**Background**

People relearning to walk after a stroke need many guided steps, more than therapists can give by hand. An integrator of rehabilitation equipment wants a powered lower limb exoskeleton, which it will set up in one clinic at a time with its own overhead sling, leg cuffs and waist belt. A therapist walks behind and steadies the wearer by two handles.

**Goals**

- Fit wearers of 1.55 to 1.80 m, up to 75 kg, with hips up to 390 mm broad.
- Drive hip, knee and ankle on both sides. Hip and knee: 45 Nm lasting, 85 Nm at peaks. Ankle: 30 and 55 Nm. All reach 150 degrees a second.
- Powered range: hip 10 degrees back to 90 forward; knee 5 to 100 bent; ankle 20 down, 10 up.
- Let the legs follow the wearer sideways, or lock. Locked, with the thigh 15 degrees forward, a leg holds 150 N sideways at the knee.
- Run an hour on a charge; change the battery without tools.
- Change a failed joint drive on site with hand tools.

**Constraints**

- 60 machines a year; factory cost about 20,000 euros.
- At most 32 kg, so that two people can lift it. Each handle takes 300 N.
- Pass an 800 mm doorway with the legs straight ahead.
- 48 V supply. A stop within the therapist's reach. Without power, each knee holds 100 Nm; the sling is always worn.
- Four hours' walking a day, 250 days a year, for five years. Indoors, wiped with disinfectant.
- IEC 80601-2-78.
- Cuffs are 3 mm thick at their seat and take two M5 screws, 30 mm apart across the limb. The belt takes two M4 screws, 74 mm apart.
- The maker is a medical device firm with a machine shop, printers and an assembly room. Its suppliers mould, cast, forge, form sheet, cut, bend, sew, harden, coat and populate boards.

---

**What the frame carries, and what it doesn't**

The wearer stands on the machine's soles, so the 75 kg goes straight to the floor. The frame carries its own mass and the assisting torques. Five years of use is 5,000 hours, or some 9 million strides at 1,800 an hour, so the parts that flex must stay well under yield.

The sideways push is less obvious. I put the sideways pivot 136 mm behind the hip. With a 441 mm thigh 15 degrees forward, the knee is 136 + 441 x sin 15 = 250 mm ahead of it, and 150 N gives 37.5 Nm.

**Keeping the drives narrow**

All six drives share one layout. A motor on the gear's own axis would be simplest, but motor and drive board are 38 mm long, and dropping the belt saves only 15 mm. That adds 23 mm a side and takes half of what the doorway leaves. So the motor lies beside the axis, 91 mm along the limb, and drives a strain wave gear by a toothed belt on pulleys of 30 and 40 teeth.

- Hip and knee: 0.75 Nm x 4/3 x 80 x 0.7 efficiency = 56 Nm, rated as 55. At 13 A instead of 7.2 A that is 100 Nm. Speed is 3,500 rpm / 107 = 197 degrees a second. The gear is rated at 63 Nm.
- Ankle: 0.42 Nm x 4/3 x 100 x 0.65 = 36 Nm, with 65 Nm at peaks, at 170 degrees a second. The gear is rated at 40 Nm.

**A spring that measures the torque**

Motor current says little about joint torque through a reduction of over 100 with friction in it. A spring between gear and limb gives the torque by its twist, and softens a stumble. A torsion bar for 100 Nm at 600 MPa would be 9.5 mm thick and 44 mm long for the same stiffness, before its ends. A flat spring with two spiral arms needs 10 mm.

At 1,450 Nm/rad the hip and knee springs twist 4 degrees at 100 Nm, and a stop ends the twist at 4.5. The ankle's has 740 Nm/rad. The springs are hardened 42CrMo4, tumbled smooth and ground. I estimate 480 MPa at rated torque, so 870 at peak. Usual 42CrMo4 yields at about 900, so a harder temper must be specified and the fatigue worked out.

A crossed roller bearing carries the limb, so the spring feels torque alone. The side push tilts the hip bearing with 150 N x 0.44 m = 66 Nm. On its 68 mm pitch circle that equals 2 x 66 / 0.068 + 150 = 2.1 kN, against 8.7 kN static.

**One rod along each limb segment**

Thigh and shank each lengthen by 130 mm: hip to knee 330 to 460 mm, knee to ankle 345 to 475. Two parallel rods would resist twist by themselves, but with 28 mm clamp rings they add 28 mm fore and aft. I use one 22 mm tube of 7075 with 4 mm walls. Its section modulus is 866 mm³, so 100 Nm bends it to 115 MPa; the keyways face outboard, near the neutral axis of that bending. A steel key in a keyway stops it turning and ends the travel. Cam levers lock the lengths, which are set with the wearer seated.

The cuff mounts ride on the same rods. The integrator's cuff goes between a shoe and a thin plate, on the two given M5 screws. Four M6 screws hold each mount's bar. At peak knee torque a shank cuff pries that joint with 84 Nm. With M5 screws I estimate that it would start to open at 82; with M6 it opens at 82 x 20.1 / 14.2 = 116 Nm. The bar is 28 mm wide to seat their heads.

At the foot, a bracket reaches from the ankle drive round behind the heel. It is 10 mm thick from post to eye, where the ankle's torque twists it.

**A pelvis that swings or locks**

Twin 20 mm rods slide to set the width: the output plates stand 368 to 439 mm apart. Behind them each leg swings on an upright hinge.

To lock the hinge, teeth would give fixed steps, and the fork would have to open by their height. One friction face at each lug gives 2 x 0.15 x 3.3 kN x 9.5 mm = 9 Nm. Six thin steel plates under each lug, held in turn by clamp and lug, make ten rubbing faces a hinge and 47 Nm at the same lever force. They go in dry.

**What sixty machines a year allow**

Twelve drive shells differ in shape or hand. At an assumed 15,000 euros a mould, injection moulding costs 180,000 euros, or 3,000 a machine in the first year: 15% of the cost aim. Vacuum formed ABS needs only simple moulds. It asks for draft (1.5 degrees), an even 2 mm wall and bonded frames for the screws.

The same aim makes the drives alike. Gear housing, output hub and output bearing are the same in all six, 360 a year, and hip and knee share motor, gear and spring. Most of the highly loaded metal is milled or turned from 7075, since castings would need tooling and still want every seat machined. Handle caps and heel boxes are printed in resin.

**Power, cables and the stop**

The battery is a 46.8 V, 6.4 Ah pack, about 300 Wh. It comes out through a door in the backpack that one cam lever locks. In each leg a chain of three 7 mm cables runs in loops from backpack to hip, knee and ankle, with power, logic supply, data and stop line; a thinner one goes on to the heel. The sockets of the 7 mm cables sit on aluminium plates and angles, so the covers take no pull from them.

Each of the stop button's two contacts drops one of two relays in series. All motors are then shorted, which damps the joints, and spring-applied brakes close on the knee motors: 1.32 Nm x 4/3 x 80 = 141 Nm. Hips have no brake, because the sling guards the wearer and each brake adds 160 g and room.

**Building and changing a drive**

Motor, spring stack and input shaft are built apart and join on the chassis. The flexible gear cup goes in round, and the wave generator then turns its way in from outside. Hip and ankle drives slide on their rods, the keys go in, then the covers. The finished legs then go on the finished backpack, and the harness comes last. On site, a drive comes off with two cable plugs, six plate screws and its rod fixings; at the hip the outer cover comes off first, as it hides the key.

**Check against the brief**

- Wearer: met. Both segments cover the 380 to 443 mm that I take for these heights; the plates open to 439 mm for 390 mm hips; the soles carry the weight.
- Torque and speed: peaks of 100 and 65 Nm and speeds of 197 and 170 degrees a second are met by calculation at 48 V. The ankle needs 48 x 150 / 170 = 42.4 V, so the battery must cut off above that. Lasting torque (55 and 36 Nm) is to be tested for heat, as the drive covers have no vents.
- Range: met. The controller halts 4 degrees before the stops: hip 13 back to 99 forward, knee 4 to 116, ankle 26 down and 16 up.
- Following sideways: met. Each open hinge swings 5 degrees in and 30 out.
- Side lock: to be tested. It should hold 43 Nm with the thinnest plates against 37.5 (38.3 at full pelvis width), but rests on dry friction of 0.15. The plates also have about a degree of play. They lie open in front, where disinfectant can wet them, so they need a cover.
- Doorway: met as drawn, about 705 mm at full pelvis width, including the right hip's cable loop; to be checked again with the wider loops.
- Mass: the budget is 25 kg, but the pieces add up to about 30, of which the steel handle tube is 1.6. That is under 32, and is to be weighed.
- Handles: to be tested. At 300 N a wire hole sees about 230 MPa locally, and the bolt holes in the clamps may see as much. Aluminium 6061 would yield at 240, so the tube is of 42CrMo4. It is bent, drilled and tapped soft, then hardened and tempered to a yield of 600 MPa or more: 2.6 times the stress, for about 1 kg more. M3 machine screws hold its caps, as tapping screws won't cut into such steel.
- Battery: changed without tools, met. An hour allows a mean draw of somewhat under 300 W, as the cut-off leaves some charge unused; to be tested. Five years take 5,000 charges, which will wear out several packs, so their replacement must be planned.
- Drive change with hand tools: met. Its screws all take hex keys.
- 48 V supply and stop at the therapist's side: met. The pack gives 46.8 V nominal, and the stop lies 116 mm inboard of the left handle.
- Knee without power: met. The brake holds 141 Nm, and the spring reaches its stop at 114.
- Cuff and belt screws: met, with M5 at 30 mm and M4 at 74.
- Five years' walking: not met with the hip cables and the unpinned rods as drawn; all else is to be tested. IEC 80601-2-78: to be tested.
- Wiping: the gears are sealed, but the drive covers have gaps and screwdriver holes and the backpack has vent slots, so all take a damp cloth only. The fabric harness soaks disinfectant up and needs a wipeable coating, and the ABS must be checked against the clinic's agent. To be tested.
- Cost: not costed; the parts list must be priced. Formed shells, common drives and bought gears, motors and levers serve it.

Weak spots: the hip cables bend on 20 to 25 mm, under five diameters. They would hardly last five years, so their loops must widen to the radius that the maker allows for constant flexing, within the 95 mm that the doorway leaves. The rods are held against twist in their sockets by friction alone. A removable pin must hold each one, with holes drilled to a jig so that a spare drive fits, and what they cost the rod in strength has to be worked out. The heel bracket sees an estimated 145 MPa at peak, close to the 160 or so that plain 7075 bears in long fatigue, so its corners and holes must be worked out before release.

**What could still give way under a wearer**

The model below still has the unpinned rods and the tight cable loops. Both hold up its release, as do the springs' temper and the fatigue sums for springs and heel bracket.

design.py (build123d, millimetres) builds the pieces and their assembly, and ends with product, the parts list, where each made piece names the folder of its shop programs. Its other words: bodies: what moves as one, the first standing still; joins: how the copies of a body hold; joints: a tree, each at 0 in the pose drawn; stops: copies that meet at the end of a range; couples: gears, screws, belts and cables; order: each copy with the way it comes from, and how far; show: about six seconds of the product at work; yearly: how many are made in a year; spec: the ratings, loads, sizes and flows of such a product; drives: what moves each axis; tools: tool points with their payload; balances: it walks, flies, swims or balances; harnesses: wires and cables with their ends, holds and runs, cut to length. Part 1 of 5:

FILE: design.py
"""Lower limb rehabilitation exoskeleton: backpack, adjustable pelvis, and two legs with series elastic drives at hip, knee and ankle."""

import math
from bisect import bisect
from collections import defaultdict, namedtuple
from functools import cache, partial
from itertools import accumulate

from build123d import *


# ---- Skeleton. The wearer faces -y; side +1 is the wearer's left.
SIDES = {"left": 1, "right": -1}
HIP_Z, ANKLE_Z = 772, 104
THIGH, SHANK, LEG_TRAVEL = 330, 345, 130  # shortest links, and what their slides add
DRIVE_X, SHANK_OUT = 206, 4  # datum plane of hip and knee drives; the shank's lies further out
HIP_RANGE, KNEE_RANGE, ANKLE_RANGE, HINGE_RANGE = (-17, 103), (0, 120), (-30, 20), (-5, 30)  # to the hard stops; the toes lift 20 and drop 30
Pose = namedtuple("Pose", "hinge hip thigh knee instep")
POSES = {"left": Pose(1, 11, 4, 21, 66), "right": Pose(-2, 9, 0, 17, 38)}

# ---- A drive's own frame: x forward, y from the axis along its link
PLATE_IN, PLATE_OUT, DISC_D, SKIRT_BORE = 3, 9, 98, 92  # black output plates
PLATE_PCD, PLATE_SCREWS, PILOT_D, DOWEL_DEPTH = 44, 6, 30, 4.3
HIP_SKIRT, KNEE_SKIRT, ANKLE_SKIRT, KNEE_ARM_Z = 32, 27, 22, 15
CARRIER_ARM, CARRIER_HEAD, CARRIER_TOP, CARRIER_BACK, CARRIER_LOBE, CLIP_HEIGHT = 19, (-128, -84), 36, 34, (3, 5, 55), -8
STOP_R, STOP_W, STOP_ARC, STOP_Z, GROOVE_W = 39.5, 6, 12, 6, 7.4  # two opposite hard stop lugs and their grooves
BELL_D, BELL_BORE, BELL_NOSE, BELL_PCD, BELL_SCREWS, BELL_FLANGE, BELL_END = 90, 86, 88, 99, 6, 4, 10
READER_TURN, READER_R, READER_POCKET, READER_HOLES, READER_Z = 30, 44.7, 1.1, (53.5, 64.5), (36, 68)  # the encoder board and one lug lie forward of the link
CRB_BORE, CRB_D, CRB_W, CRB_Z = 60, 76, 8, 16  # crossed roller bearing
SEAL_BORE, SEAL_D, SEAL_W = 64, 72, 4
NUT_D, NUT_PITCH, NUT_H, NUT_FLOOR, NUT_RELIEF, NIP = 85, 0.75, 6, 3, 1.5, 0.03  # a ring nut clamps its outer ring, the output plate and seal collar its inner
BEARING_SHIM = 0.3  # picked for each drive from the measured hub, ring and collar, so that the collar stands 0.03 to 0.05 proud
SPRING_Z, SPRING_T, SPRING_D, SPRING_BORE, SPRING_PCD = 34, 10, 78, 14, 70
SPRING_PAD_R, SPRING_PAD_TURN, SPRING_SCREW_TURN, SPRING_PIN_TURN, ROOT_TURN = 31, 26, 7, 19, 36
HUB_FLANGE_Z, HUB_RELIEF, FLANGE_T, WINDOW_W = 28.6, 2.5, 3, 8.4
Spiral = namedtuple("Spiral", "hub_r start relief twist inner outer")  # a spring's arm: its twist up to the stop, and the radii of its edges, in even steps from root to pad
SPIRAL_25 = Spiral(19, 114, 2.8, 4.5, (21.8, 21.8, 21.8, 22.7, 26.4, 31.2, 34.4, 34.8), (32.1, 29.1, 27.7, 27.7, 30.1, 34.3, 37.7, 38.6))
SPIRAL_20 = Spiral(16, 94, 2.8, 5.5, (19.2, 19.4, 19.6, 21.8, 26, 30.9, 32.6, 33.6), (28, 25.3, 24.4, 25.5, 29.4, 33.7, 35.8, 37.3))
RING_BORE, RING_D, RING_W, RIM_T = 81, 85, 4, 1.2  # encoder rings on aluminium rims
RING_ZS, RING_PAIRS = (37.5, 46, 57), (31, 32, 31)  # one on the output hub, then a vernier pair, both on the drive flange
CHASSIS_IN, CHASSIS_OUT, SPLINE_Z, POCKET_Z = 77, 86, 80, 83
PILOT_BEARING_Z, INNER_BEARING_Z, INPUT_BEARING_Z, BEARING_W = 13.5, 48.5, 85.7, 5
LID_T, LID_SPIGOT, LID_TURN, BOSS_D, BOSS_LIP = 2, 2, 75, 22, 1.2  # bearing cover
BEARINGS = {"686": (6, 13, 8.2), "688": (8, 16, 10.6)}  # bore, outside, inner ring
PRESS, SMALL_PRESS, SLIP, GLUE, SHIM_T = 0.01, 0.006, 0.01, 0.02, 0.5  # bearings sit on k5 and in M6, as their makers ask; those that go in blind are glued in
Gear = namedtuple("Gear", "size ratio d width pcd screw length pitch_d boss bore boss_pcd boss_screw proud hub shaft key key_h spiral grams")
Motor = namedtuple("Motor", "d stack length gap_d bore rim stack_top torque amps grams")
GEAR_25 = Gear(25, 80, 85, 10, 75, 4, 37, 63.5, 40, 20, 30, 6, 5.2, 25.1, 11, 4, 1.8, SPIRAL_25, (210, 84, 126))
GEAR_20 = Gear(20, 100, 70, 7.5, 62, 3, 33.5, 50.8, 32, 16, 24, 5, 4.7, 20.9, 9, 3, 1.4, SPIRAL_20, (130, 56, 84))
MOTOR_70 = Motor(70, 10, 20, 51, 40, 2, 68, 0.75, 7.2, (192, 72))
MOTOR_50 = Motor(50, 14, 22, 35, 26, 1.6, 69, 0.42, 4.4, (113, 49))
BELT_PITCH, BELT_W, BELT_TEETH, BELT_Z, BELT_LAND, BELT_BACK = 3, 9, 96, 94.3, 0.38, 0.8  # HTD 3M
INPUT_TEETH, MOTOR_TEETH, PULLEY_W, PULLEY_SPACER, PULLEY_HUB_END, PULLEY_KEY = 40, 30, 11, 1.5, 98.5, (3, 6)
BELT_SPAN, BELT_TURN, MOTOR_TURN = 91.38, -9, 30
MOTOR_PULLEY_L, PULLEY_SCREW_Z = 20.2, 3.75
MOTOR_POCKET_D, POCKET_MOUTH = 66, 32  # the chassis' pocket over the motor, and its least width where it runs out at the edge
CAN_MOUTH, CAN_FLOOR, CAN_WALL, STATOR_GLUE, RIB_R, RIB_D = 48.5, 74, 2.5, 0.05, 40.5, 8
CAP_T, CAP_BEARING_Z, STANDOFF, BOARD_T, MAGNET_Z = 2, 45, 6, 1.6, 43
BRAKE_D, BRAKE_L, BRAKE_PCD, BRAKE_HUB, BRAKE_KEY, BRAKE_TORQUE = 56, 14.5, 44, 16, (2, 8), 1.32  # on the knee motors
BRAKE_TOP, BRAKE_WEB, BRAKE_BEARING_Z, BRAKE_DROP = 50, (52, 54.5), 52, 8  # it lies in the cap, and moves magnet and board inboard
DRIVE_BOARD_EDGE, LEAD_WINDOW = -25, (16, 11, 27.5)  # window: width, length, distance from the shaft
POWER_HEADERS, SIGNAL_HEADERS, MOTOR_HEADER = ((-7.4, -12), (7.4, -12)), ((-21, -21.8), (21, -21.8)), (0, 4.5)  # their middles
ENCODER_HEADER_Y, READER_PLUG_Z, SOLE_HEADER_X = 8, 44, 16
FOOT_U, FOOT_W, FOOT_LENGTH, FOOT_PITCH = 38, 16, 61, 11  # where a sleeve or socket bolts to its chassis
SHELL_POSTS = {(-40, 50): 18, (36, 48): -80, (23, 116): -142}  # outer shell to chassis, and which way each foot points
SOCKET_U, SOCKET_VS, SOCKET_Z, SOCKET_D, SOCKET_BACK, TAB_T = -70.5, (22, 44), 56, 12, 10, 3  # bus sockets
SOCKET_NUT_T, PLUG_SEAT, TAB_PLAY = 2.5, 2, 1  # a bus socket goes in from behind, and its nut lies under the plug
TAB_ARM, TAB_POST, TAB_SCREWS = (64.5, 67.7), 4, ((-46, 25), (-46, 41))  # their plate reaches under the cover's frame to the chassis
PLUG_RISE, PLUG_REACH, CABLE_D = 14, 22, 7
HEEL_CABLE_D = 4.4  # without the motor cores, so that it bears the short loop over the ankle
CLIP_REACH, CLIP_RISE, CLIP_FOOT, CLIP_ALONG = 10, 4.7, 2.4, 97  # the bus cable's clip behind the hip carrier

# ---- Covers. An outline is the hull of circles (x, y, r); a level is (z, how far from rim through waist to crown)
SEAM_Z, SEAM_GAP, SHELL_WALL, DRAFT, NOTCH_R, CROWN_EDGE = 68, 0.5, 2, 1.5, 5.2, 4
FRAME_W, FRAME_T, BOND_GAP = 5, {1: 6, -1: 3}, {1: 0.07, -1: 0.2}  # frames in the outer and inner rims
LAND_T, LAND_D, COVER_FOOT_L, FOOT_SEAT_D = 1.5, 24, 16, 11  # formed walls are spot-faced where a foot or nut bears
Cover = namedtuple("Cover", "rim outer outer_levels inner inner_levels screws skirt foot")
HIP_COVER = Cover(
    rim=((-2, 2, 67), (55, -6, 35), (66, 110, 23), (22, 146, 25), (-25, 118, 45)),
    outer=(((0, 0, 58), (34, 2, 34), (42, 106, 16), (14, 136, 20), (-24, 106, 43)), ((0, 4, 31), (9, 11, 24), (14, 84, 16), (0, 108, 14), (-14, 92, 30))),
    outer_levels=((68, 0), (76, 0), (82, 0.06), (86, 0.4), (91, 0.98), (99, 1.4), (103.6, 1.75), (104, 2)),
    inner=(((0, 0, 55), (49, -3, 27), (60, 108, 17), (18, 140, 18), (-23, 114, 40)), ((-18, 88, 28), (0, 90, 22), (8, 110, 14), (-2, 124, 16), (-18, 108, 28))),
    inner_levels=((68, 0), (58, 0), (48, 0.02), (41, 0.16), (36, 0.55), (34.6, 1), (33, 1.3), (30, 1.6), (22, 1.8), (21, 2)),
    screws=((50, -35), (52, 44), (28, 142), (-46, 128), (-42, -42)), skirt=HIP_SKIRT, foot=60)
KNEE_COVER = Cover(
    rim=((-2, 2, 67), (36, 40, 34), (38, 112, 24), (6, 116, 24), (-27, 96, 43)),
    outer=(((0, 1, 58), (30, 42, 28), (32, 110, 20), (4, 114, 22), (-25, 93, 42)), ((-2, 6, 32), (6, 44, 22), (8, 100, 16), (-4, 107, 16), (-16, 90, 31))),
    outer_levels=HIP_COVER.outer_levels,
    inner=(((-12, 16, 50), (32, 50, 26), (34, 108, 20), (4, 115, 23), (-25, 95, 42)), ((-20, 78, 26), (8, 76, 22), (14, 102, 16), (-1, 109, 17), (-22, 95, 31))),
    inner_levels=((68, 0), (60, 0), (54, 0.08), (46, 0.5), (34, 1), (24, 1.5), (15, 1.78), (14, 2)),
    screws=((50, -30), (54, 38), (28, 130), (-50, 120), (-42, -42)), skirt=KNEE_SKIRT, foot=60)
ANKLE_COVER = Cover(
    rim=((-3, 3, 66), (74, 2, 20), (68, 152, 22), (30, 164, 20), (-30, 118, 40)),
    outer=(((0, 0, 59), (28, 14, 32), (38, 150, 20), (28, 161, 18), (-27, 114, 41)), ((0, 0, 42), (16, 14, 26), (22, 122, 14), (10, 130, 14), (-18, 100, 30))),
    outer_levels=((68, 0), (75, 0), (80, 0.05), (82, 0.3), (83, 0.8), (86, 0.95), (93, 1), (99, 1.2), (103.6, 1.6), (104, 2)),
    inner=(((0, 0, 54), (66, 6, 14), (62, 150, 16), (28, 160, 16), (-27, 116, 37)), ((-20, 92, 26), (4, 96, 20), (24, 146, 12), (12, 150, 12), (-24, 116, 28))),
    inner_levels=((68, 0), (58, 0), (48, 0.02), (41, 0.16), (36, 0.55), (34.6, 1), (32, 1.3), (27, 1.56), (16, 1.8), (15, 2)),
    screws=((66, -12), (52, 44), (12, 168), (-50, 132), (-42, -42)), skirt=ANKLE_SKIRT, foot=112)
KNEE_SHELF = (53, 60)  # the knee cover steps back here, behind the rod's socket

# ---- Leg slides, in the drive's frame
ROD_U, ROD_Z, ROD_D, ROD_PLAY, ROD_WALL, ROD_LENGTH = 70, 54, 22, 0.05, 4, 255
CLAMP_D, CLAMP_L, SLEEVE_L, SLIT, EAR_Z, BOLT_Z = 28, 34, 70, 1.5, 28, 38
SLEEVE_BOLT, SLEEVE_KEY = 10, 22  # from the sleeve's mouth
KEY_W, KEY_L, KEY_FLANGE, KEY_SEAT, KEY_TOP, KEYWAY_DEPTH, KEY_SCREWS = 6, 22, 18, 14.5, 17, 2.5, ((6, 0), (-6, 0))  # guide keys, from the rod's axis
KNEE_SOCKET_V, SHANK_SOCKET_V, SOCKET_LIP = 95, 58, 3  # closed ends of the sockets, from the knee
SHANK_BOLTS_U, SHANK_BOLT_PITCH = (36, 50), 10.5
CUFF_L, CUFF_GAP, CUFF_TRAVEL, CUFF_FRONT, CUFF_Z = 32, 4, 25, 87, 24
CUFF_SLIT_U, BAR_SCREWS_U, BAR_SCREW_V = 78, (61, 72), 7.5  # the cuff block is slit ahead of the rod's axis, so that its rear jaw carries the bar on two rows of screws
BAR_H, BAR_T, BAR_END, SHOE_U, SHOE_TRAVEL, SHOE_T, SHOE_LIP, CUFF_SPACER = 28, 11, -42, -3, 24, 7, 4, 54
SHOE_L, SHOE_W, CATCH, CATCH_T, CATCH_SCREWS, CUFF_T = 46, 34, (41, 14), 2, ((15, 0), (-15, 0)), 3  # a cuff's screws lie across the limb
CAM_WASHER, CAM_R = 5, 8

# ---- Pelvis. A clamp's own frame: x along the rods, y rearward, z along the hinge
HINGE_X, HINGE_Y, ROD_ANGLE = 117, 136, 27
TWIN_D, TWIN_WALL, TWIN_PITCH, TWIN_BACK, TWIN_TAIL, TWIN_END, TWIN_SCREWS = 20, 5, 62, 20, -4, 120, (102, 113)
PELVIS_RANGE, PELVIS_STOP = (-28, 12), 13.5
CLAMP_H, CLAMP_ENDS, SKEWER, CLAMP_WAIST, CLAMP_SLIT = 90, (-20, 40), (29, 1), 38, 18
SAW_D, SAW_AT = 80, (52, -9)  # where the slit of each jaw ends
HINGE_D, NOSE_R, BUSH_D, BUSH_L, BUSH_FLANGE, BUSH_FLANGE_D, LUG_T = 10, 11, 12, 9, 1, 18, 7.5
FRICTION_T, FRICTION_PAIRS, FRICTION_BORE, FRICTION_SINK, FRICTION_PLAY = 0.4, 3, 10.03, 2, 0.1  # a stack of friction plates under each lug, in a step of the clamp
FRICTION_EAR, TAIL_R, TAIL_ROOM = (16.5, 6), 5.5, (11.7, 22)  # a clamp plate's ears, a lug plate's tail, and the room in which it swings
DOG_THREAD, DOG_SCREW_L, DOG_D, DOG_L, DOG_R, DOG_TURN = 6, 10, 4, 3, 16, 18  # the dog point screw in each lug that holds the tails
BUSH_SINK, SKEWER_WASHER, SKEWER_SEAT = 1.2, (6.4, 18, 1.6), (18.5, 0.8)  # the bushes' flanges lie below the plates; the lugs are spot-faced for the skewer
BRACKET_X, BRACKET_T, BRACKET_BOLTS = (99, 129), 10, ((106, 34), (122, 34), (106, -34), (122, -34))
STRAP_ANCHOR = (115, 161)  # the side strap is screwed on here
STOP_RIB, STOP_RIB_START, STOP_RIB_H, STOP_RECESS = (2, 10), 27, 2.7, 2.5  # a rib under each lug, from the hinge's axis, and its recess in the clamp

# ---- Backpack: half outlines (x, z) from the waist
PANEL_Y, PANEL_T, PACK_BACK, PACK_WALL, WAIST_Z = 174, 8, 274, 2, 960
PANEL_SKIN, PANEL_RIM, PANEL_BEVEL, PACK_CORNER, PACK_DRAFT = 2.5, 8, 4, 8, 3
UPPER_HALF = ((111, WAIST_Z), (143, 1048), (143, 1212), (132, 1231), (114, 1239))
LUMBAR_HALF = ((111, WAIST_Z), (151, 912), (121, 827), (93, 827), (93, 690), (84, 668))
PACK_SKIRT, PACK_ROUNDING = 52, ((5.5, -76), (8.5, -85), (12, -90), (17, -92))  # insets and depths toward the back
SCREW_INSET, SCREW_BLOCK_T, PANEL_PILOT, HOUSING_GAP = 9, 10, 3.2, 0.15
UPPER_FIXINGS, LUMBAR_FIXINGS = ((4, 114), (4, 29), (1, -8), (1, 5)), ((1, 9.5), (1, -10), (5, 60))  # edge of the outline, and how far from its start or end
RAIL_X, RAIL_T, RAIL_WEB, RAIL_FLANGE = 48, 18, 2.5, 3.5
RAIL_WIDTHS = ((727, 10), (757, 13), (790, 20), (830, 20), (976, 16), (1090, 10), (1224, 10))  # by height: widest where it leaves the pelvis block
RAIL_POCKETS = ((745, 765), (841, 903), (921, 938), (1006, 1031), (1043, 1083), (1108, 1127), (1139, 1188))  # between the screws
BACK_PLATE, BACK_PLATE_T, BACK_SCREWS_Z, STRAP_SCREW_Z = (110, 904, 1222), 2, (1215, 1101, 915), 1195
LUMBAR_FIX, BELT_FIX = (37, 751), (37, 733)
BLOCK_H, BLOCK_T, BLOCK_BOLTS_Z, BLOCK_EAR = 84, 8, (738, 772, 806), 7
HANDLE_D, HANDLE_WALL, HANDLE_X, HANDLE_Y, HANDLE_BEND, HANDLE_TOP = 22, 4, 214, 215, 60, 1222
GRIP_D, GRIP_TOP, GRIP_ARC = 35, 1192, 26
CAP_BALL, CAP_RISE, CAP_LEAN, CAP_SCREW, CAP_WALL, BUTTON_D = 42, 52, (20, 16), 16, 3.5, 8
SADDLE_L, SADDLE_PITCH, WIRE_HOLE_X = 44, 32, 78
BATTERY, BATTERY_Z = (196, 56, 72), 1063  # 26 upright 18650 cells in three nested rows, and their board
LOCK_SEAT, LOCK_L, LOCK_HOLE, LOCK_TURN = (113, 243, 1000), 34, 12, 8  # the lever that locks the battery's door; its stud points at the door's hooked edge
LOCK_SCREWS_Z, LOCK_BRACKET_T, FORK_T, FORK_W, FORK_TIP = (989, 1000), 6, 6, 18, 8
DOOR_X, DOOR_Z, DOOR_R, DOOR_GAP, DOOR_HOOK, DOOR_RIBS = -102, (988, 1103), 9.2, 0.3, 5, 22  # the battery comes out backward through this door
TRAY_T, TRAY_W, TRAY_END, TRAY_DEPTH, TRAY_PLAY, FOAM_T = 1.5, 110, 40, 42, 0.5, 3  # battery tray, and its 4 mm foam as squeezed
PACK_BOARD, PACK_BOARD_HOLES, PACK_STANDOFF, CONTROLLER_Z, POWER_Z = (124, 84), 74, 8, 1170, 872
BUTTON_HOLE, SOCKET_HOLE = 16.25, 12.3  # for 16 mm panel switches and M12 sockets
STOP_AT, SWITCH_AT, CHARGE_AT, LEG_SOCKET_X, LEG_SOCKET_Y = (98, 1170), (-98, 1170), (0, 715), 90, 225
SOCKET_ANGLE, ANGLE_SCREWS = (15, 30, 34), ((96, 12), (96, -12))  # the angle that carries a leg's socket: foot, upright and length
WEB_W, WEB_T, WEB_BEND, STRAP_SPACER, STRAP_TAIL, LIFTER_SWING = 25, 1.5, 10, 10, 10, {"left": 1, "right": 3}
LIFTER_LEAN, LIFTER_DROP, LIFTER_BUCKLE = 22, 17, 38  # a lifter leaves the back plate below its screw, and slopes through its buckle to the pad
BAR_D, BAR_PITCH, HEM, EYE = 3, 10, 197, 186  # a buckle's bars; degrees by which a hem and a sewn eye turn back
PATCHES = {"Side hook tape": (64, 27), "Middle hook tape": (46, 30), "Top hook tape": (228, 34), "Toe pull tab": (16, 50),
           "Strap patch": (2 * STRAP_TAIL, 24), "Chest keeper": (12, 22)}
PAD_T, PAD_BEND, PAD_FOLD, YOKE_TOP = 5, 9, ((38, 1082), (119, 1040)), 1048
BINDING_W, BINDING_T, BINDING_Z = 7, 0.5, (745, 1030)
PAD_FRONT = ((104, 1003), (88, 945), (89, 860), (89, 790), (85, 722), (59, 722), (37, 805), (15, 920), (11, 1000), (22, 1050))
PAD_REAR = ((116, 990), (88, 936), (50, 926), (22, 940), (20, 1000), (25, 1054))

# ---- Foot, in its own frame: x outboard from the heel's middle, y rearward from the ankle, z from the floor
FOOT_X, HEEL_Y, HEEL_T, HEEL_BEND, HEEL_W, HEEL_Z, ARM_TOP, ARM_EYE = 140, 74, 6, 22, 100, (70, 142), 122, 34
ARM_T, ARM_BEND, ARM_NOTCH, ARM_RAMPS = 10, 20, 16, ((-26, -8), (28, 38))  # thicker from the post to the eye, where the ankle's torque twists it
SOLE = ((0, 74), (44, 62), (60, 20), (56, -40), (52, -100), (40, -164), (-4, -191), (-48, -168), (-64, -105), (-62, -40), (-60, 20), (-44, 62))
OUTSOLE_T, FILM_T, SOLE_PLATE_T, INSOLE_T, INSOLE_INSET = 3, 0.5, 3, 4, 2
CUP_W, CUP_FRONT, CUP_R, CUP_WALL, CUP_BACK, CUP_FLOOR, CUP_TOP = 124, -36, 40, 5, 9, 5, 52
SOLE_SCREWS = ((36, -22), (-36, -22), (28, 42), (-28, 42))
POST_W, POST_T, POST_SCREW_X, POST_SCREWS_Z, POST_BOLT_Z, POST_KEEPERS_Z = 44, 8, 17, (43, 20), 92, 120
POST_RIBS, POST_CHANNEL, POST_WEB, LEAD_SLOT = ((7, 8), (40, 16), (74, 16), (110, 8)), 25, 4, (6.4, 22, 38)  # the ribs' depth by height, and the sole lead's way between them
BOX_BACK, BOX_Z, LID_SEAT, BOX_PIN_Z, BOX_SOCKET_Z, SOLE_BOARD, SOLE_BOARD_Z = 112, (82, 147), 2.5, 136, 95, (84, 26), 129
INSTEP_AT, INSTEP_T, TOE_STRAP_Y, TOE_STRAP_W, TOE_TAPE_W = (-20, 25), 3, -128, 50, 46
TOE_ARCH = ((-60, 28), (-8, 35), (50, 32), (82, 24))  # the empty toe strap, from its inner side to its tail
TOE_HOOK, TOE_LOOP = (-50, 42), (-50, 80)  # its tapes overlap by 90 on a shoe 60 high, and by 50 with 40 more girth

# ---- Threads and fasteners
PITCH = {2: 0.4, 3: 0.5, 4: 0.7, 5: 0.8, 6: 1, 16: 2}
CLEAR = {3: 3.4, 4: 4.5, 5: 5.5, 6: 6.6}
DOWEL_SLIP = {4: 4.03, 5: 5.03}  # a dowel is pressed into H7 in one piece, and slides into these holes of the other, which take up the error in pitch
PILOT = 2.3  # for 2.9 tapping screws
EDGE_BREAK, REAM_ROOM = 1, 0.6

# ---- Sizes that follow
X, Y, Z = Vector(1, 0, 0), Vector(0, 1, 0), Vector(0, 0, 1)
STANDING = (Align.CENTER, Align.CENTER, Align.MIN)
TAPER, PACK_TAPER = (math.tan(math.radians(draft)) for draft in (DRAFT, PACK_DRAFT))
SPRING_TOP = SPRING_Z + SPRING_T
CRB_TOP, CRB_SEAT_R = CRB_Z + CRB_W, (CRB_D - PRESS) / 2
HUB_FLOOR = PILOT_BEARING_Z + BEARING_W
PILOT_SEAT_R, BEARING_SEAT_R = (BEARINGS["686"][1] + GLUE) / 2, (BEARINGS["688"][1] - SMALL_PRESS) / 2
NUT_SEAT, NUT_CORE_R, RIM_R = CRB_TOP - 0.1, NUT_D / 2 - 0.54 * NUT_PITCH, (RING_BORE - 0.06) / 2
PULLEY_END = BELT_Z + 6.35
PULLEY_R = INPUT_TEETH * BELT_PITCH / math.tau - BELT_LAND
INPUT_BEARING_TOP = INPUT_BEARING_Z + BEARING_W
PULLEY_HUB = INPUT_BEARING_TOP + PULLEY_SPACER
ENCODER_BOARD, ENCODER_HOLES = (18, READER_Z[1] - READER_Z[0]), [(0, z - sum(READER_Z) / 2) for z in READER_HOLES]
MOTOR_AT = (BELT_SPAN * math.sin(math.radians(BELT_TURN)), BELT_SPAN * math.cos(math.radians(BELT_TURN)))
DRIVE_BOARD_Z = CAN_MOUTH - CAP_T - STANDOFF
SLEEVE_REACH = FOOT_LENGTH + CLAMP_L  # from the start of its foot to its mouth
SOCKET_START, SOCKET_SCREWS, SOCKET_SEAT = KNEE_SOCKET_V - KNEE_COVER.foot, (10, 25), ROD_U + 8
ROD_AT_MOUTH = THIGH - KNEE_SOCKET_V - SOCKET_LIP - HIP_COVER.foot - SLEEVE_REACH
TICKS, TICK_W, TICK_DEPTH = range(ROD_AT_MOUTH + 10, ROD_AT_MOUTH + LEG_TRAVEL + 1, 10), 1.5, 0.3  # the length scale
ANKLE_STOP_MIDDLE = 180 - READER_TURN - sum(ANKLE_RANGE) / 2
FRAME_Y = PANEL_Y + PANEL_T
RAIL_BACK = FRAME_Y + RAIL_T
FRICTION_FLOOR, FRICTION_WALL = CLAMP_H / 2 - FRICTION_SINK, NOSE_R + FRICTION_PLAY
LUG_IN = FRICTION_FLOOR + 2 * FRICTION_PAIRS * FRICTION_T + FRICTION_PLAY
LUG_OUT = LUG_IN + LUG_T
LUG_SEAT = LUG_OUT - SKEWER_SEAT[1]
DOG_AT = HINGE_X + DOG_R * math.sin(math.radians(DOG_TURN)), HINGE_Y + DOG_R * math.cos(math.radians(DOG_TURN))
HINGE_SLEEVE_L = 2 * LUG_SEAT - 1.2  # short, so that the skewer squeezes the lugs on the friction plates
BRACKET_DOWELS = [(sum(BRACKET_X) / 2, z) for z in (18, -18)]
TRAY_SCREWS_Z = [BATTERY_Z + side * (BATTERY[2] / 2 - 10) for side in (1, -1)]
BATTERY_Y = RAIL_BACK + TRAY_T + FOAM_T
BOARD_POSTS_Z = [z + side * PACK_BOARD_HOLES / 2 for z in (CONTROLLER_Z, POWER_Z) for side in (1, -1)]
SADDLE_BOLTS_Z = [WAIST_Z + k * SADDLE_PITCH / 2 for k in (-1, 0, 1)]
SADDLE_H = HANDLE_Y - RAIL_BACK
PACK_DEPTH = PACK_BACK - FRAME_Y
LOCK_AT, ANGLE_X = Pos(LOCK_SEAT) * Rot(Z=-LOCK_TURN) * Plane.YZ.location, LEG_SOCKET_X - TAB_T
DOOR_DEPTHS = (-PACK_DEPTH - 1, 1 - RAIL_T)
BUTTON_Y, BUTTON_Z = -CAP_BALL / 2 + 2, CAP_RISE - 3
SOLE_TOP = OUTSOLE_T + FILM_T + SOLE_PLATE_T
ANCHOR_Z, TOE_Z = HIP_Z + LUG_OUT + STRAP_SPACER, SOLE_TOP + INSOLE_T
ARM_X = DRIVE_X + SHANK_OUT + PLATE_IN - FOOT_X  # where the heel bracket meets the ankle disc
HARNESS_Y = PANEL_Y - BACK_PLATE_T
PAD_Y = HARNESS_Y - WEB_T - 2 * (PAD_T + PAD_BEND)


# ======== Features that many pieces share


def polar(r, degrees):
    """The point at radius r, so many degrees from +y toward +x."""
    return r * math.sin(math.radians(degrees)), r * math.cos(math.radians(degrees))


def circle_of(pcd, count, start=0):
    return [polar(pcd / 2, start + 360 * k / count) for k in range(count)]


def both_sides(points):
    return [*points, *((-x, z) for x, z in reversed(points) if x)]


def front_plane(y):
    """The plane at y with the product's x and z as its axes; it faces forward."""
    return Plane.XZ.offset(-y)


def block(xs, ys, zs, mode=Mode.ADD):
    with Locations([tuple(sum(span) / 2 for span in (xs, ys, zs))]):
        Box(*(abs(b - a) for a, b in (xs, ys, zs)), mode=mode)


def patch(xs, ys, radius=0, mode=Mode.ADD):
    with Locations((sum(xs) / 2, sum(ys) / 2)):
        size = abs(xs[1] - xs[0]), abs(ys[1] - ys[0])
        RectangleRounded(*size, radius, mode=mode) if radius else Rectangle(*size, mode=mode)


def outline(points, mode=Mode.ADD):
    """A polygon through the points, whichever way round they run."""
    area = sum(a[0] * b[1] - a[1] * b[0] for a, b in zip(points, [*points[1:], points[0]]))
    Polygon(*(points if area > 0 else points[::-1]), align=None, mode=mode)


def hull(*circles):
    """The face that a band encloses round circles (x, y, r), given anticlockwise."""
    pairs = list(zip(circles, [*circles[1:], circles[0]]))
    normals = [math.atan2(b[1] - a[1], b[0] - a[0]) - math.acos((a[2] - b[2]) / math.dist(a[:2], b[:2])) for a, b in pairs]
    on = lambda c, turn: (c[0] + c[2] * math.cos(turn), c[1] + c[2] * math.sin(turn))
    edges = []
    for k, (a, b) in enumerate(pairs):
        before, after = normals[k - 1], normals[k]
        edges.append(Edge.make_three_point_arc(on(a, before), on(a, before + (after - before) % math.tau / 2), on(a, after)))
        edges.append(Edge.make_line(on(a, after), on(b, after)))
    return Face(Wire(edges))


def pegs(d, points, way, length, mode=Mode.ADD):
    with Locations([Plane(p, z_dir=way) for p in points]):
        Cylinder(d / 2, length, align=STANDING, mode=mode)


def holes(d, points, way, depth, mouth=0):
    """Round holes from the points; mouth is the diameter of a 90 degree countersink or lead-in."""
    pegs(d, points, way, depth, Mode.SUBTRACT)
    if mouth:
        with Locations([Plane(p, z_dir=way) for p in points]):
            Cone(mouth / 2, d / 2, (mouth - d) / 2, align=STANDING, mode=Mode.SUBTRACT)


def blind_threads(d, points, way, depth):
    """Tapped holes, with the tap drill three pitches deeper."""
    holes(d, points, way, depth)
    holes(d - PITCH[d], points, way, depth + 3 * PITCH[d])


def level(points, z):
    return [(x, y, z) for x, y in points]


def upright(points, y):
    return [(x, y, z) for x, z in points]


def chamfered(profile):
    """A turned profile of (r, z) or (r, z, chamfer) as plain points."""
    points = []
    for k, (r, z, *edge) in enumerate(profile):
        for other in (profile[k - 1], profile[(k + 1) % len(profile)]) if edge else ():
            share = edge[0] / math.dist((r, z), other[:2])
            points.append((r + (other[0] - r) * share, z + (other[1] - z) * share))
        if not edge:
            points.append((r, z))
    return points


def half_section(profile):
    with BuildSketch(Plane.XZ) as section:
        outline(chamfered(profile))
    return section.sketch


def turned(profile):
    with BuildPart() as piece:
        revolve(half_section(profile), Axis.Z)
    return piece.part


def ring_profile(bore, outside, width, z=0):
    return [(bore / 2, z), (outside / 2, z), (outside / 2, z + width), (bore / 2, z + width)]


def mirrored(piece):
    with BuildPart() as other_hand:
        mirror(piece, Plane.YZ)
    return other_hand.part


# ======== Drive covers


def contour(circles, z, count=20):
    """So many points at height z on the line that encloses the circles."""
    fine = []
    for k in range(181):
        nx, ny = math.sin(k * math.tau / 180), -math.cos(k * math.tau / 180)
        x, y, r = max(circles, key=lambda c: c[0] * nx + c[1] * ny + c[2])
        fine.append(Vector(x + r * nx, y + r * ny, z))
    run = [0, *accumulate((b - a).length + 1 for a, b in zip(fine, fine[1:]))]  # closer together in the corners
    spots = [(bisect(run, s := run[-1] * k / count) - 1, s) for k in range(count)]
    return [fine[i] + (fine[i + 1] - fine[i]) * ((s - run[i]) / (run[i + 1] - run[i])) for i, s in spots]


def spans(points):
    """A smooth closed line through the points, as the four poles of each span."""
    steps = [b - a for a, b in zip(points, [*points[1:], points[0]])]
    handles = [(a / a.length**2 + b / b.length**2).normalized() * (2 / 3 / (1 / a.length + 1 / b.length)) for a, b in zip([steps[-1], *steps], steps)]
    return [(points[k - 1], points[k - 1] + handles[k - 1], points[k] - handles[k], points[k]) for k in range(len(points))]


def skin(contours):
    """A flowing solid from the first contour to the last, which those between draw toward them."""
    rows = [spans(points) for points in contours]
    faces = [Face(Wire([Edge.make_bezier(*span) for span in row])) for row in (rows[0], rows[-1])]
    for column in zip(*rows):
        joints = [column[0], *([(p + q) / 2 for p, q in zip(a, b)] for a, b in zip(column[2:-2:2], column[3:-1:2])), column[-1]]
        faces += [Face.make_bezier_surface([list(poles) for poles in (joints[k], column[2 * k + 1], column[2 * k + 2], joints[k + 1])]) for k in range(len(joints) - 1)]
    return Solid(Shell(faces))


def tangents(points):
    return [(span[3] - span[2]).normalized() for span in spans(points)]


def drawn_in(points, distance):
    return [p + Z.cross(way) * distance for p, way in zip(points, tangents(points))]


def under_skin(contours, side):
    """The contours of the skin that lies one wall further in."""
    rows = []
    for before, points, after in zip(contours, contours[1:], contours[2:]):
        normals = [[step.cross(way).normalized() * side for step in (p - a, b - p)] for a, p, b, way in zip(before, points, after, tangents(points))]
        rows.append([p + (m + n) * (SHELL_WALL / (1 + m.dot(n))) for p, (m, n) in zip(points, normals)])
    return [drawn_in(contours[0], SHELL_WALL), *rows, [p - Z * side * SHELL_WALL for p in contours[-1]]]


def knee_shelf(inset, mode=Mode.ADD):
    patch((KNEE_SHELF[0] - inset, 120), (KNEE_SHELF[1] - inset, 200), 8 + inset, mode)


@cache
def cover_body(cover, side, hollow=False):
    """Half a cover as a solid, outboard (side 1) or inboard (-1) of the seam, or the hollow in it."""
    outlines = (cover.rim, *(cover.outer if side > 0 else cover.inner))
    contours = []
    for z, share in cover.outer_levels if side > 0 else cover.inner_levels:
        k = min(int(share), 1)
        circles = [[p + (q - p) * (share - k) for p, q in zip(a, b)] for a, b in zip(outlines[k], outlines[k + 1])]
        inset = min(abs(z - SEAM_Z), 20) * TAPER + CROWN_EDGE * (side < 0 and share == 2)
        contours.append(contour([(x, y, r - inset) for x, y, r in circles], z))
    with BuildPart() as body:
        add(skin(under_skin(contours, side) if hollow else contours))
        if cover is KNEE_COVER:
            with BuildSketch(Plane.XY.offset(SEAM_Z)):
                knee_shelf(SHELL_WALL * hollow)
            extrude(amount=60 * side, taper=-DRAFT, mode=Mode.SUBTRACT)
    return body.part


FOOT_SEATS = [tuple(a + b for a, b in zip(at, polar(COVER_FOOT_L, turn))) for at, turn in SHELL_POSTS.items()]
FOOT_SEAT_Z = HIP_COVER.outer_levels[-1][0] - LAND_T
SOCKET_TAB = (SOCKET_VS[0] - 11, SOCKET_VS[1] + 11), (SOCKET_Z - 10, SEAM_Z + FRAME_T[1] - 1)


def cover_notches(cover):
    """What is routed out of both rims, as spans of x, y and z: for the socket plate, then for the sleeve or the knee socket's web."""
    (y0, y1), (z0, z1), end, half = *SOCKET_TAB, cover.foot + FOOT_LENGTH, CLAMP_D / 2 + 1.5
    sockets = (SOCKET_U - 8, SOCKET_U + 12), (y0 - 0.3, y1 + 0.3), (z0 - 0.3, z1 + 0.3)
    if cover is KNEE_COVER:
        return sockets, ((40, 80), (KNEE_SOCKET_V - 0.6, end + 0.6), (46, CHASSIS_IN + 0.6))
    sleeve, ring = ((ROD_U - half, 104), (end - 3, end + 60), (EAR_Z - 4, 73)), ((ROD_U - half, ROD_U + half), (end - 17, end + 12), (ROD_Z - half, ROD_Z + half))
    return (sockets, sleeve, ring) if cover is ANKLE_COVER else (sockets, sleeve)


def notches(spans):
    for xs, ys, (low, high) in spans:
        with BuildSketch(Plane.XY.offset(low)) as plan:
            patch(xs, ys, NOTCH_R)
        extrude(plan.sketch, amount=high - low, mode=Mode.SUBTRACT)


def inner_shell_holes(cover):
    """Places, diameter, and the height that they reach: the gear housing's, the output plate's, and the screwdriver's, so that the outer shell comes off on the robot."""
    return ([(0, 0)], BELL_D + 2, SEAM_Z - 4), ([(0, 0)], DISC_D + 2, cover.skirt + 1), ((*cover.screws, *SHELL_POSTS), 6.4, SEAM_Z - 4)


@cache
def outer_shell(cover):
    with BuildPart() as shell:
        add(cover_body(cover, 1) - cover_body(cover, 1, True))
        notches(cover_notches(cover))
        holes(FOOT_SEAT_D, level(FOOT_SEATS, FOOT_SEAT_Z), -Z, 5)
    return shell.part


@cache
def inner_shell(cover):
    with BuildPart() as openings:
        block((-120, 120), (-120, 240), (SEAM_Z - SEAM_GAP, SEAM_Z + 1))  # the seam; the frames close first
        for places, d, top in inner_shell_holes(cover):
            pegs(d, places, Z, top)
    with BuildPart() as shell:
        add(cover_body(cover, -1) - cover_body(cover, -1, True) - openings.part)
        notches(cover_notches(cover))
    return shell.part


@cache
def cover_frame(cover, side):
    """It is bonded in a shell's rim, and takes the screws that close the cover"""
    beyond, end = SEAM_Z + side * (FRAME_T[side] + 1), cover.foot + FOOT_LENGTH
    rim = section(cover_body(cover, side, True), Plane.XY.offset(beyond)).face().moved(Pos(Z=-beyond))
    edge = scale(rim, 1 - BOND_GAP[side] / math.sqrt(rim.area / math.pi), about=rim.center()).face()
    (x0, x1), (y0, y1), _ = cover_notches(cover)[-1]
    with BuildPart() as frame:
        with BuildSketch(mode=Mode.PRIVATE) as window:
            add(hull(*((x, y, r - SHELL_WALL - FRAME_W) for x, y, r in cover.rim)))
            for spot in cover.screws:
                near = edge.outer_wire().closest_points(Vertex(*spot, 0))[0]
                add(hull((*spot, 4.5), (near.X, near.Y, 7)), mode=Mode.SUBTRACT)
            if side > 0:  # the outer frame passes behind the socket plate
                patch((SOCKET_U, SOCKET_U + TAB_T + TAB_PLAY + FRAME_W), (SOCKET_TAB[0][0] - FRAME_W, SOCKET_TAB[0][1] + FRAME_W), 3, Mode.SUBTRACT)
            patch((SOCKET_U - 5, SOCKET_U + TAB_T + TAB_PLAY if side > 0 else 0), cover_notches(cover)[0][1])
            patch((x0 - FRAME_W, x1), (y0 - FRAME_W if side > 0 else end + CLAMP_L - SLEEVE_L - 1, y1))
            patch((FOOT_U - FOOT_W / 2 - 1, x1), (KNEE_SHELF[1] - FRAME_W if cover is KNEE_COVER else y0 - FRAME_W, end + 1))
        extrude(edge - window.sketch, amount=FRAME_T[side], dir=Z)
        holes(PILOT if side > 0 else CLEAR[3], cover.screws, Z, FRAME_T[side])
    return frame.part


def inner_frame(cover, k):
    """Sockets and sleeve part it in two: one round the axis, one round the motor."""
    return Part() + cover_frame(cover, -1).solids().sort_by(Axis.Y)[k]


def make_hip_outer_frame():
    return cover_frame(HIP_COVER, 1)


def make_hip_inner_frame():
    return inner_frame(HIP_COVER, 0)


def make_hip_end_frame():
    return inner_frame(HIP_COVER, 1)


def make_knee_outer_frame():
    return cover_frame(KNEE_COVER, 1)


def make_knee_inner_frame():
    return inner_frame(KNEE_COVER, 0)


def make_knee_end_frame():
    return inner_frame(KNEE_COVER, 1)


def make_ankle_outer_frame():
    return cover_frame(ANKLE_COVER, 1)


def make_ankle_inner_frame():
    return inner_frame(ANKLE_COVER, 0)


def make_ankle_end_frame():
    return inner_frame(ANKLE_COVER, 1)


def make_socket_plate():
    """Its arm and post take a pull on the cables into the chassis; y = 0 lies between the sockets"""
    (ys, zs), middle = SOCKET_TAB, sum(SOCKET_VS) / 2
    screws, across = [(u, v - middle) for u, v in TAB_SCREWS], [y - middle for y in ys]
    u, half = screws[1][0], screws[1][1] + TAB_POST
    with BuildPart() as plate:
        with BuildSketch(Plane.XY.offset(TAB_ARM[0])) as plan:
            patch((SOCKET_U, u + TAB_POST), (-half, half), 2)
            patch((SOCKET_U, SOCKET_U + TAB_T), across)
            fillet([v for v in plan.vertices() if abs(v.X - SOCKET_U - TAB_T) + abs(abs(v.Y) - half) < 0.01], 5.5)
        extrude(amount=CHASSIS_IN - TAB_ARM[0])
        block((SOCKET_U, u - TAB_POST), across, (TAB_ARM[1], CHASSIS_IN), Mode.SUBTRACT)
        block((SOCKET_U, SOCKET_U + TAB_T), across, zs)
        holes(SOCKET_HOLE, [(SOCKET_U, v - middle, SOCKET_Z) for v in SOCKET_VS], X, TAB_T)
        holes(4, level(screws, CHASSIS_IN), -Z, CHASSIS_IN - TAB_ARM[0])
    return plate.part


def make_cover_foot():
    """It is bonded under an outer shell's crown, and screwed to the chassis"""
    with BuildPart() as foot:
        with BuildSketch():
            add(hull((0, 0, 4), (0, COVER_FOOT_L, 5)))
        extrude(amount=7.5)
        pegs(9, [(0, COVER_FOOT_L, 0)], Z, FOOT_SEAT_Z - CHASSIS_OUT - 0.03)
        holes(PILOT, [(0, 0, 0)], Z, 7.5)
    return foot.part


def make_left_hip_outer_shell():
    return outer_shell(HIP_COVER)


def make_right_hip_outer_shell():
    return mirrored(outer_shell(HIP_COVER))


def make_left_hip_inner_shell():
    return inner_shell(HIP_COVER)


def make_right_hip_inner_shell():
    return mirrored(inner_shell(HIP_COVER))


def make_right_knee_outer_shell():
    return outer_shell(KNEE_COVER)


def make_left_knee_outer_shell():
    return mirrored(outer_shell(KNEE_COVER))


def make_right_knee_inner_shell():
    return inner_shell(KNEE_COVER)


def make_left_knee_inner_shell():
    return mirrored(inner_shell(KNEE_COVER))


def make_right_ankle_outer_shell():
    return outer_shell(ANKLE_COVER)


def make_left_ankle_outer_shell():
    return mirrored(outer_shell(ANKLE_COVER))


def make_right_ankle_inner_shell():
    return inner_shell(ANKLE_COVER)


def make_left_ankle_inner_shell():
    return mirrored(inner_shell(ANKLE_COVER))


# ======== Series elastic drives: motor, belt, strain wave gear, torsion spring

HUB_PROFILE = [
    (0, PLATE_IN + 3), (PILOT_D / 2 - 0.02, PLATE_IN + 3, 0.5), (PILOT_D / 2 - 0.02, PLATE_OUT), ((CRB_BORE + PRESS) / 2, PLATE_OUT, 0.5), ((CRB_BORE + PRESS) / 2, CRB_TOP), (32.5, CRB_TOP),
    (32.5, HUB_FLANGE_Z), (RIM_R, HUB_FLANGE_Z), (RIM_R, RING_ZS[0] - 1), (RIM_R + 1, RING_ZS[0] - 1), (RIM_R + 1, RING_ZS[0]), (RIM_R, RING_ZS[0]), (RIM_R, RING_ZS[0] + RING_W, 0.3),
    (RIM_R - RIM_T, RING_ZS[0] + RING_W), (RIM_R - RIM_T, SPRING_Z), (27, SPRING_Z), (27, HUB_FLOOR), (PILOT_SEAT_R, HUB_FLOOR, 0.3),
    (PILOT_SEAT_R, PILOT_BEARING_Z), (5.5, PILOT_BEARING_Z), (5.5, PILOT_BEARING_Z - 2), (0, PILOT_BEARING_Z - 2)]
SEAL_COLLAR_PROFILE = [(CRB_BORE / 2 - 0.01, PLATE_OUT - NIP), (SEAL_BORE / 2, PLATE_OUT - NIP, 0.5), (SEAL_BORE / 2, CRB_Z - BEARING_SHIM), (CRB_BORE / 2 - 0.01, CRB_Z - BEARING_SHIM, 0.3)]

NUT_PROFILE = [(34.5, CRB_TOP), (NUT_D / 2, CRB_TOP, 0.5), (NUT_D / 2, CRB_TOP + NUT_H, 0.5), (41, CRB_TOP + NUT_H), (41, CRB_TOP + NUT_FLOOR), (34.5, CRB_TOP + NUT_FLOOR)]
SPRING_HOLES, SPRING_PINS = (both_sides(circle_of(SPRING_PCD, 2, turn)) for turn in (SPRING_SCREW_TURN, SPRING_PIN_TURN))
PLATE_HOLES, PLATE_DOWELS = circle_of(PLATE_PCD, PLATE_SCREWS), circle_of(PLATE_PCD, 2, 90)
RIBS, BRAKE_SCREWS = circle_of(2 * RIB_R, 3), circle_of(BRAKE_PCD, 3, 60)


def bell_profile(thread_r=NUT_D / 2):
    nose, flange = STOP_R + STOP_W / 2, CHASSIS_IN - BELL_FLANGE
    return [(SEAL_D / 2, STOP_Z), (nose, STOP_Z), (nose, CRB_TOP - 4), (BELL_D / 2, CRB_TOP - 4, 0.5), (BELL_D / 2, flange), (BELL_PCD / 2 + 4, flange), (BELL_PCD / 2 + 4, CHASSIS_IN),
            (BELL_NOSE / 2 - 0.01, CHASSIS_IN), (BELL_NOSE / 2 - 0.01, CHASSIS_IN + 1.3, 0.3), (BELL_BORE / 2, CHASSIS_IN + 1.3), (BELL_BORE / 2, CRB_TOP + NUT_H), (thread_r, CRB_TOP + NUT_H),
            (thread_r, NUT_SEAT + NUT_RELIEF), (NUT_D / 2 + 0.2, NUT_SEAT + NUT_RELIEF), (NUT_D / 2 + 0.2, NUT_SEAT), (CRB_SEAT_R, NUT_SEAT, 0.4), (CRB_SEAT_R, CRB_Z), (SEAL_D / 2, CRB_Z)]


def flex_face(gear):
    """Where the flexspline's boss meets the drive flange."""
    return SPLINE_Z + gear.proud - gear.length


def flex_boss(gear):
    return 0.084 * gear.pitch_d


def foot_holes(start):
    """Screws and dowels of a sleeve or socket, in turn along its foot."""
    row = [(FOOT_U, start + FOOT_LENGTH / 2 + FOOT_PITCH * k) for k in range(-2, 3)]
    return row[::2], row[1::2]


def motor_screws():
    return [(MOTOR_AT[0] + x, MOTOR_AT[1] + y) for x, y in circle_of(2 * RIB_R, 3, MOTOR_TURN)]


def gear_mouth(gear):
    """The bore in the chassis through which the wave generator goes in, after both splines."""
    return round(gear.pitch_d) + 2


def lid_screws(gear):
    return circle_of(gear.pcd, 4, LID_TURN)


@cache
def chassis(gear, cover):
    screws, dowels = foot_holes(cover.foot)
    far, _, rear = motor_screws()
    corners = [(0, 0, 46), (*screws[-1], FOOT_W / 2), *([(*far, 7)] if far[1] > screws[-1][1] else []), (*rear, 7)]
    with BuildPart() as plate:
        with BuildSketch(Plane.XY.offset(CHASSIS_IN)) as plan:
            add(hull(*corners))
            Circle(BELL_PCD / 2 + 4)
            fillet([v for v in plan.vertices() if v.Y > 5 and abs(math.hypot(v.X, v.Y) - BELL_PCD / 2 - 4) < 0.01], 12)
        extrude(amount=CHASSIS_OUT - CHASSIS_IN)
        for d, z, mouth in ((BELL_NOSE, CHASSIS_IN + 1.5, BELL_NOSE + 0.6), (gear.d, SPLINE_Z, 0), (gear_mouth(gear), CHASSIS_OUT, 0)):
            holes(d, [(0, 0, CHASSIS_IN)], Z, z - CHASSIS_IN, mouth)
        holes(gear.screw, level(circle_of(gear.pcd, 12), CHASSIS_IN), Z, 10)
        holes(3, level(lid_screws(gear), CHASSIS_IN), Z, 10)
        holes(4, level(circle_of(BELL_PCD, BELL_SCREWS, READER_TURN), CHASSIS_IN), Z, 10)
        holes(CLEAR[6], level(screws, CHASSIS_IN), Z, 10)
        holes(5, level(dowels, CHASSIS_IN), Z, 10)
        holes(9, level(SHELL_POSTS, CHASSIS_IN), Z, POCKET_Z - CHASSIS_IN)
        holes(CLEAR[3], level(SHELL_POSTS, CHASSIS_IN), Z, 10)
        holes(CLEAR[4], level(TAB_SCREWS, CHASSIS_IN), Z, 10)
        with BuildSketch(Plane((*MOTOR_AT, CHASSIS_IN), x_dir=Vector(*corners[-2][:2]) - Vector(*rear), z_dir=Z)):  # open square to the edge, so that its walls end blunt
            Circle(MOTOR_POCKET_D / 2)
            patch((-POCKET_MOUTH / 2, POCKET_MOUTH / 2), (0, MOTOR_POCKET_D))
        extrude(amount=POCKET_Z - CHASSIS_IN, mode=Mode.SUBTRACT)
        holes(46, [(*MOTOR_AT, CHASSIS_IN)], Z, 10)
        with BuildSketch(Plane.XY.offset(CHASSIS_IN)):  # the motor slides to tension the belt
            with Locations(motor_screws()):
                SlotCenterToCenter(3, CLEAR[4], rotation=90 - BELT_TURN)
        extrude(amount=10, mode=Mode.SUBTRACT)
    return plate.part


def make_drive_chassis_a():  # left hip, right knee
    return chassis(GEAR_25, HIP_COVER)


def make_drive_chassis_b():  # right hip, left knee
    return mirrored(chassis(GEAR_25, HIP_COVER))


def make_right_ankle_chassis():
    return chassis(GEAR_20, ANKLE_COVER)


def make_left_ankle_chassis():
    return mirrored(chassis(GEAR_20, ANKLE_COVER))


def bearing_cover(gear):
    """It closes the gear's mouth, and carries the input shaft's outer bearing."""
    spigot, low, top, lip = (gear_mouth(gear) - 0.02) / 2, CHASSIS_OUT - LID_SPIGOT, CHASSIS_OUT + LID_T, INPUT_BEARING_TOP + BOSS_LIP
    with BuildPart() as lid:
        with BuildSketch(Plane.XY.offset(CHASSIS_OUT)) as plan:
            Circle(spigot + 1.4)
            with PolarLocations(0, 2, 0, 180):
                SlotCenterToCenter(gear.pcd, 7)
            fillet([v for v in plan.vertices() if abs(math.hypot(v.X, v.Y) - spigot - 1.4) < 0.01], 3.2)
            Circle(spigot - 1, mode=Mode.SUBTRACT)
        extrude(amount=LID_T)
        revolve(half_section([(BEARING_SEAT_R, CHASSIS_OUT, 0.3), (spigot - 2, CHASSIS_OUT), (spigot - 2, low), (spigot, low, 0.3), (spigot, top), (BOSS_D / 2, top), (BOSS_D / 2, lip), (6.75, lip),
                              (6.75, INPUT_BEARING_TOP), (BEARING_SEAT_R, INPUT_BEARING_TOP)]), Axis.Z)
        holes(CLEAR[3], level(circle_of(gear.pcd, 4), CHASSIS_OUT), Z, LID_T)
    return lid.part


def make_bearing_cover():
    return bearing_cover(GEAR_25)


def make_ankle_bearing_cover():
    return bearing_cover(GEAR_20)


def arc_slot(radius, start, end, width):
    """A round-ended slot about the origin, between two angles from +y toward +x."""
    SlotArc(Edge.make_three_point_arc(*(polar(radius, turn) for turn in (start, (start + end) / 2, end))), width)


def make_gear_housing():
    with BuildPart() as bell:
        revolve(half_section(bell_profile()), Axis.Z)
        with BuildSketch(Plane.XY.offset(STOP_Z)):  # the stop lugs, all that stays of the end
            for turn in (0, 180):
                arc_slot(STOP_R, turn - STOP_ARC / 2, turn + STOP_ARC / 2, STOP_W - 0.02)
        lugs = extrude(amount=BELL_END - STOP_Z, mode=Mode.PRIVATE)
        holes(BELL_D, [(0, 0, 0)], Z, BELL_END)
        add(lugs)
        with BuildSketch(Plane.XY.offset(CHASSIS_IN - BELL_FLANGE)):  # scallops between the screws
            for k in range(BELL_SCREWS):
                arc_slot(BELL_D / 2 + 8.5, 60 * k + 14, 60 * k + 46, 16)
        extrude(amount=BELL_FLANGE, mode=Mode.SUBTRACT)
        holes(CLEAR[4], level(circle_of(BELL_PCD, BELL_SCREWS), CHASSIS_IN), -Z, BELL_FLANGE)
        block((-10, 10), (READER_R, BELL_D), (READER_Z[0] - 0.5, READER_Z[1] + 0.5), Mode.SUBTRACT)
        with BuildSketch(front_plane(READER_R)):  # the encoder chips read through the floors of these pockets, so the grease stays in
            for z in RING_ZS:
                patch((-3, 3), (z - 1, z + RING_W + 1), 2.2)
        extrude(amount=READER_POCKET, mode=Mode.SUBTRACT)
        holes(2, [(0, READER_R, z) for z in READER_HOLES], -Y, 4)
    return bell.part


def make_bearing_nut():
    with BuildPart() as piece:
        revolve(half_section(NUT_PROFILE), Axis.Z)
        holes(3, level(circle_of(CRB_D, 4), CRB_TOP), Z, NUT_FLOOR)  # for the pin spanner
    return piece.part


def make_output_hub():
    with BuildPart() as hub:
        revolve(half_section(HUB_PROFILE), Axis.Z)
        revolve(half_section(ring_profile(19, 35, 8, PILOT_BEARING_Z - 2)), Axis.Z, mode=Mode.SUBTRACT)
        with BuildSketch(Plane.XY.offset(SPRING_Z)) as relief:  # only the spring's two pads bear
            Circle(RIM_R - RIM_T - 0.05)
            for turn in (0, 180):
                outline([(0, 0), polar(60, turn - SPRING_PAD_TURN), polar(60, turn + SPRING_PAD_TURN)], Mode.SUBTRACT)
            Circle(26)
            fillet([v for v in relief.vertices() if abs(v.Y) > SPRING_PAD_R], 3.2)
        extrude(amount=-HUB_RELIEF, mode=Mode.SUBTRACT)
        holes(5, level(PLATE_HOLES + PLATE_DOWELS, PLATE_OUT), Z, HUB_FLOOR - PLATE_OUT)
        holes(4, level(SPRING_HOLES + SPRING_PINS, SPRING_Z), -Z, 6)
    return hub.part


def make_seal_collar():
    return turned(SEAL_COLLAR_PROFILE)


def boss_turn(gear):
    """The reliefs at the spring's roots lie between two screws."""
    return gear.spiral.start + 22.5


def boss_holes(gear):
    return circle_of(gear.boss_pcd, 8, boss_turn(gear))


def spring_arm(spiral):
    """One arm with its root and pad."""
    start, neck, tip = spiral.start, 360 - SPRING_PAD_TURN, 360 + SPRING_PAD_TURN
    inner, outer = ([polar(r, start + (neck - start) * k / len(spiral.inner)) for k, r in enumerate(radii)] for radii in ((*spiral.inner, SPRING_PAD_R), (*spiral.outer, SPRING_D / 2)))
    with BuildSketch() as arm:
        with BuildLine():
            for edge, r in ((inner, SPRING_PAD_R), (outer, SPRING_D / 2)):
                Spline(*edge, tangents=[polar(1, turn + 90) for turn in (start, neck)], tangent_scalars=(1, 1))
                ThreePointArc(*(polar(r, turn) for turn in (neck, 0, tip)))
            Line(polar(SPRING_PAD_R, tip), polar(SPRING_D / 2, tip))
            back = ThreePointArc(*(polar(spiral.outer[0] - share - 4 * share**2, start - ROOT_TURN * share) for share in (0, 0.5, 1)))
            Polyline(back @ 1, polar(spiral.hub_r - 2, start - 2 * ROOT_TURN), polar(spiral.hub_r - 3, start), inner[0])
        make_face()
    return arm.sketch


def torsion_spring(gear):
    """Two spiral arms, thick at both ends. Hip and knee 1450 N m/rad, ankle 740; both bear 480 MPa at rated torque, and under 1000 at the twist stop."""
    spiral = gear.spiral
    with BuildPart() as spring:
        with BuildSketch(Plane.XY.offset(SPRING_Z)) as plan:
            Circle(spiral.hub_r)
            with PolarLocations(0, 2):
                add(spring_arm(spiral))
            with Locations(circle_of(2 * (spiral.inner[0] - spiral.relief), 2, spiral.start)):
                Circle(spiral.relief, mode=Mode.SUBTRACT)
            fillet([v for v in plan.vertices() if abs(math.hypot(v.X, v.Y) - spiral.hub_r) < 0.01], 2.5)
        extrude(amount=SPRING_T, dir=Z)
        holes(SPRING_BORE, [(0, 0, SPRING_TOP)], -Z, SPRING_T, SPRING_BORE + 0.8)
        for d, places in ((CLEAR[4], SPRING_HOLES), (DOWEL_SLIP[4], SPRING_PINS), (gear.boss_screw, boss_holes(gear))):
            holes(d, level(places, SPRING_Z), Z, SPRING_T)
    return spring.part


def make_torsion_spring():
    return torsion_spring(GEAR_25)


def make_ankle_torsion_spring():
    return torsion_spring(GEAR_20)


def flange_profile(gear, hollowed=True):
    top, pilot, disc, ring = INNER_BEARING_Z + BEARING_W, SPRING_BORE / 2 - 0.01, SPRING_TOP + 0.5, RING_ZS[2]
    collar = [(RIM_R, RING_ZS[1] + RING_W), (RIM_R + 0.6, RING_ZS[1] + RING_W), (RIM_R + 0.6, ring), (RIM_R, ring)]  # a ring of the vernier lies against each side
    hollow = [(RIM_R - RIM_T, disc + FLANGE_T), (gear.boss / 2, disc + FLANGE_T), (gear.boss / 2, flex_face(gear)), (gear.bore / 2 - 0.01, flex_face(gear)), (gear.bore / 2 - 0.01, top, 0.3)]
    return [(0, PILOT_BEARING_Z), (3 + SMALL_PRESS / 2, PILOT_BEARING_Z, 0.3), (3 + SMALL_PRESS / 2, HUB_FLOOR), (4, HUB_FLOOR), (4, HUB_FLOOR + 2), (pilot, HUB_FLOOR + 8), (pilot, SPRING_TOP),
            (gear.spiral.hub_r, SPRING_TOP), (gear.spiral.hub_r, disc), (RIM_R, disc, 0.3), *collar, (RIM_R, ring + RING_W, 0.3),
            (RIM_R - RIM_T, ring + RING_W), *(hollow if hollowed else [(RIM_R - RIM_T, top)]), (PILOT_SEAT_R, top, 0.3), (PILOT_SEAT_R, INNER_BEARING_Z), (5.5, INNER_BEARING_Z),
            (5.5, INNER_BEARING_Z - 1), (0, INNER_BEARING_Z - 1)]
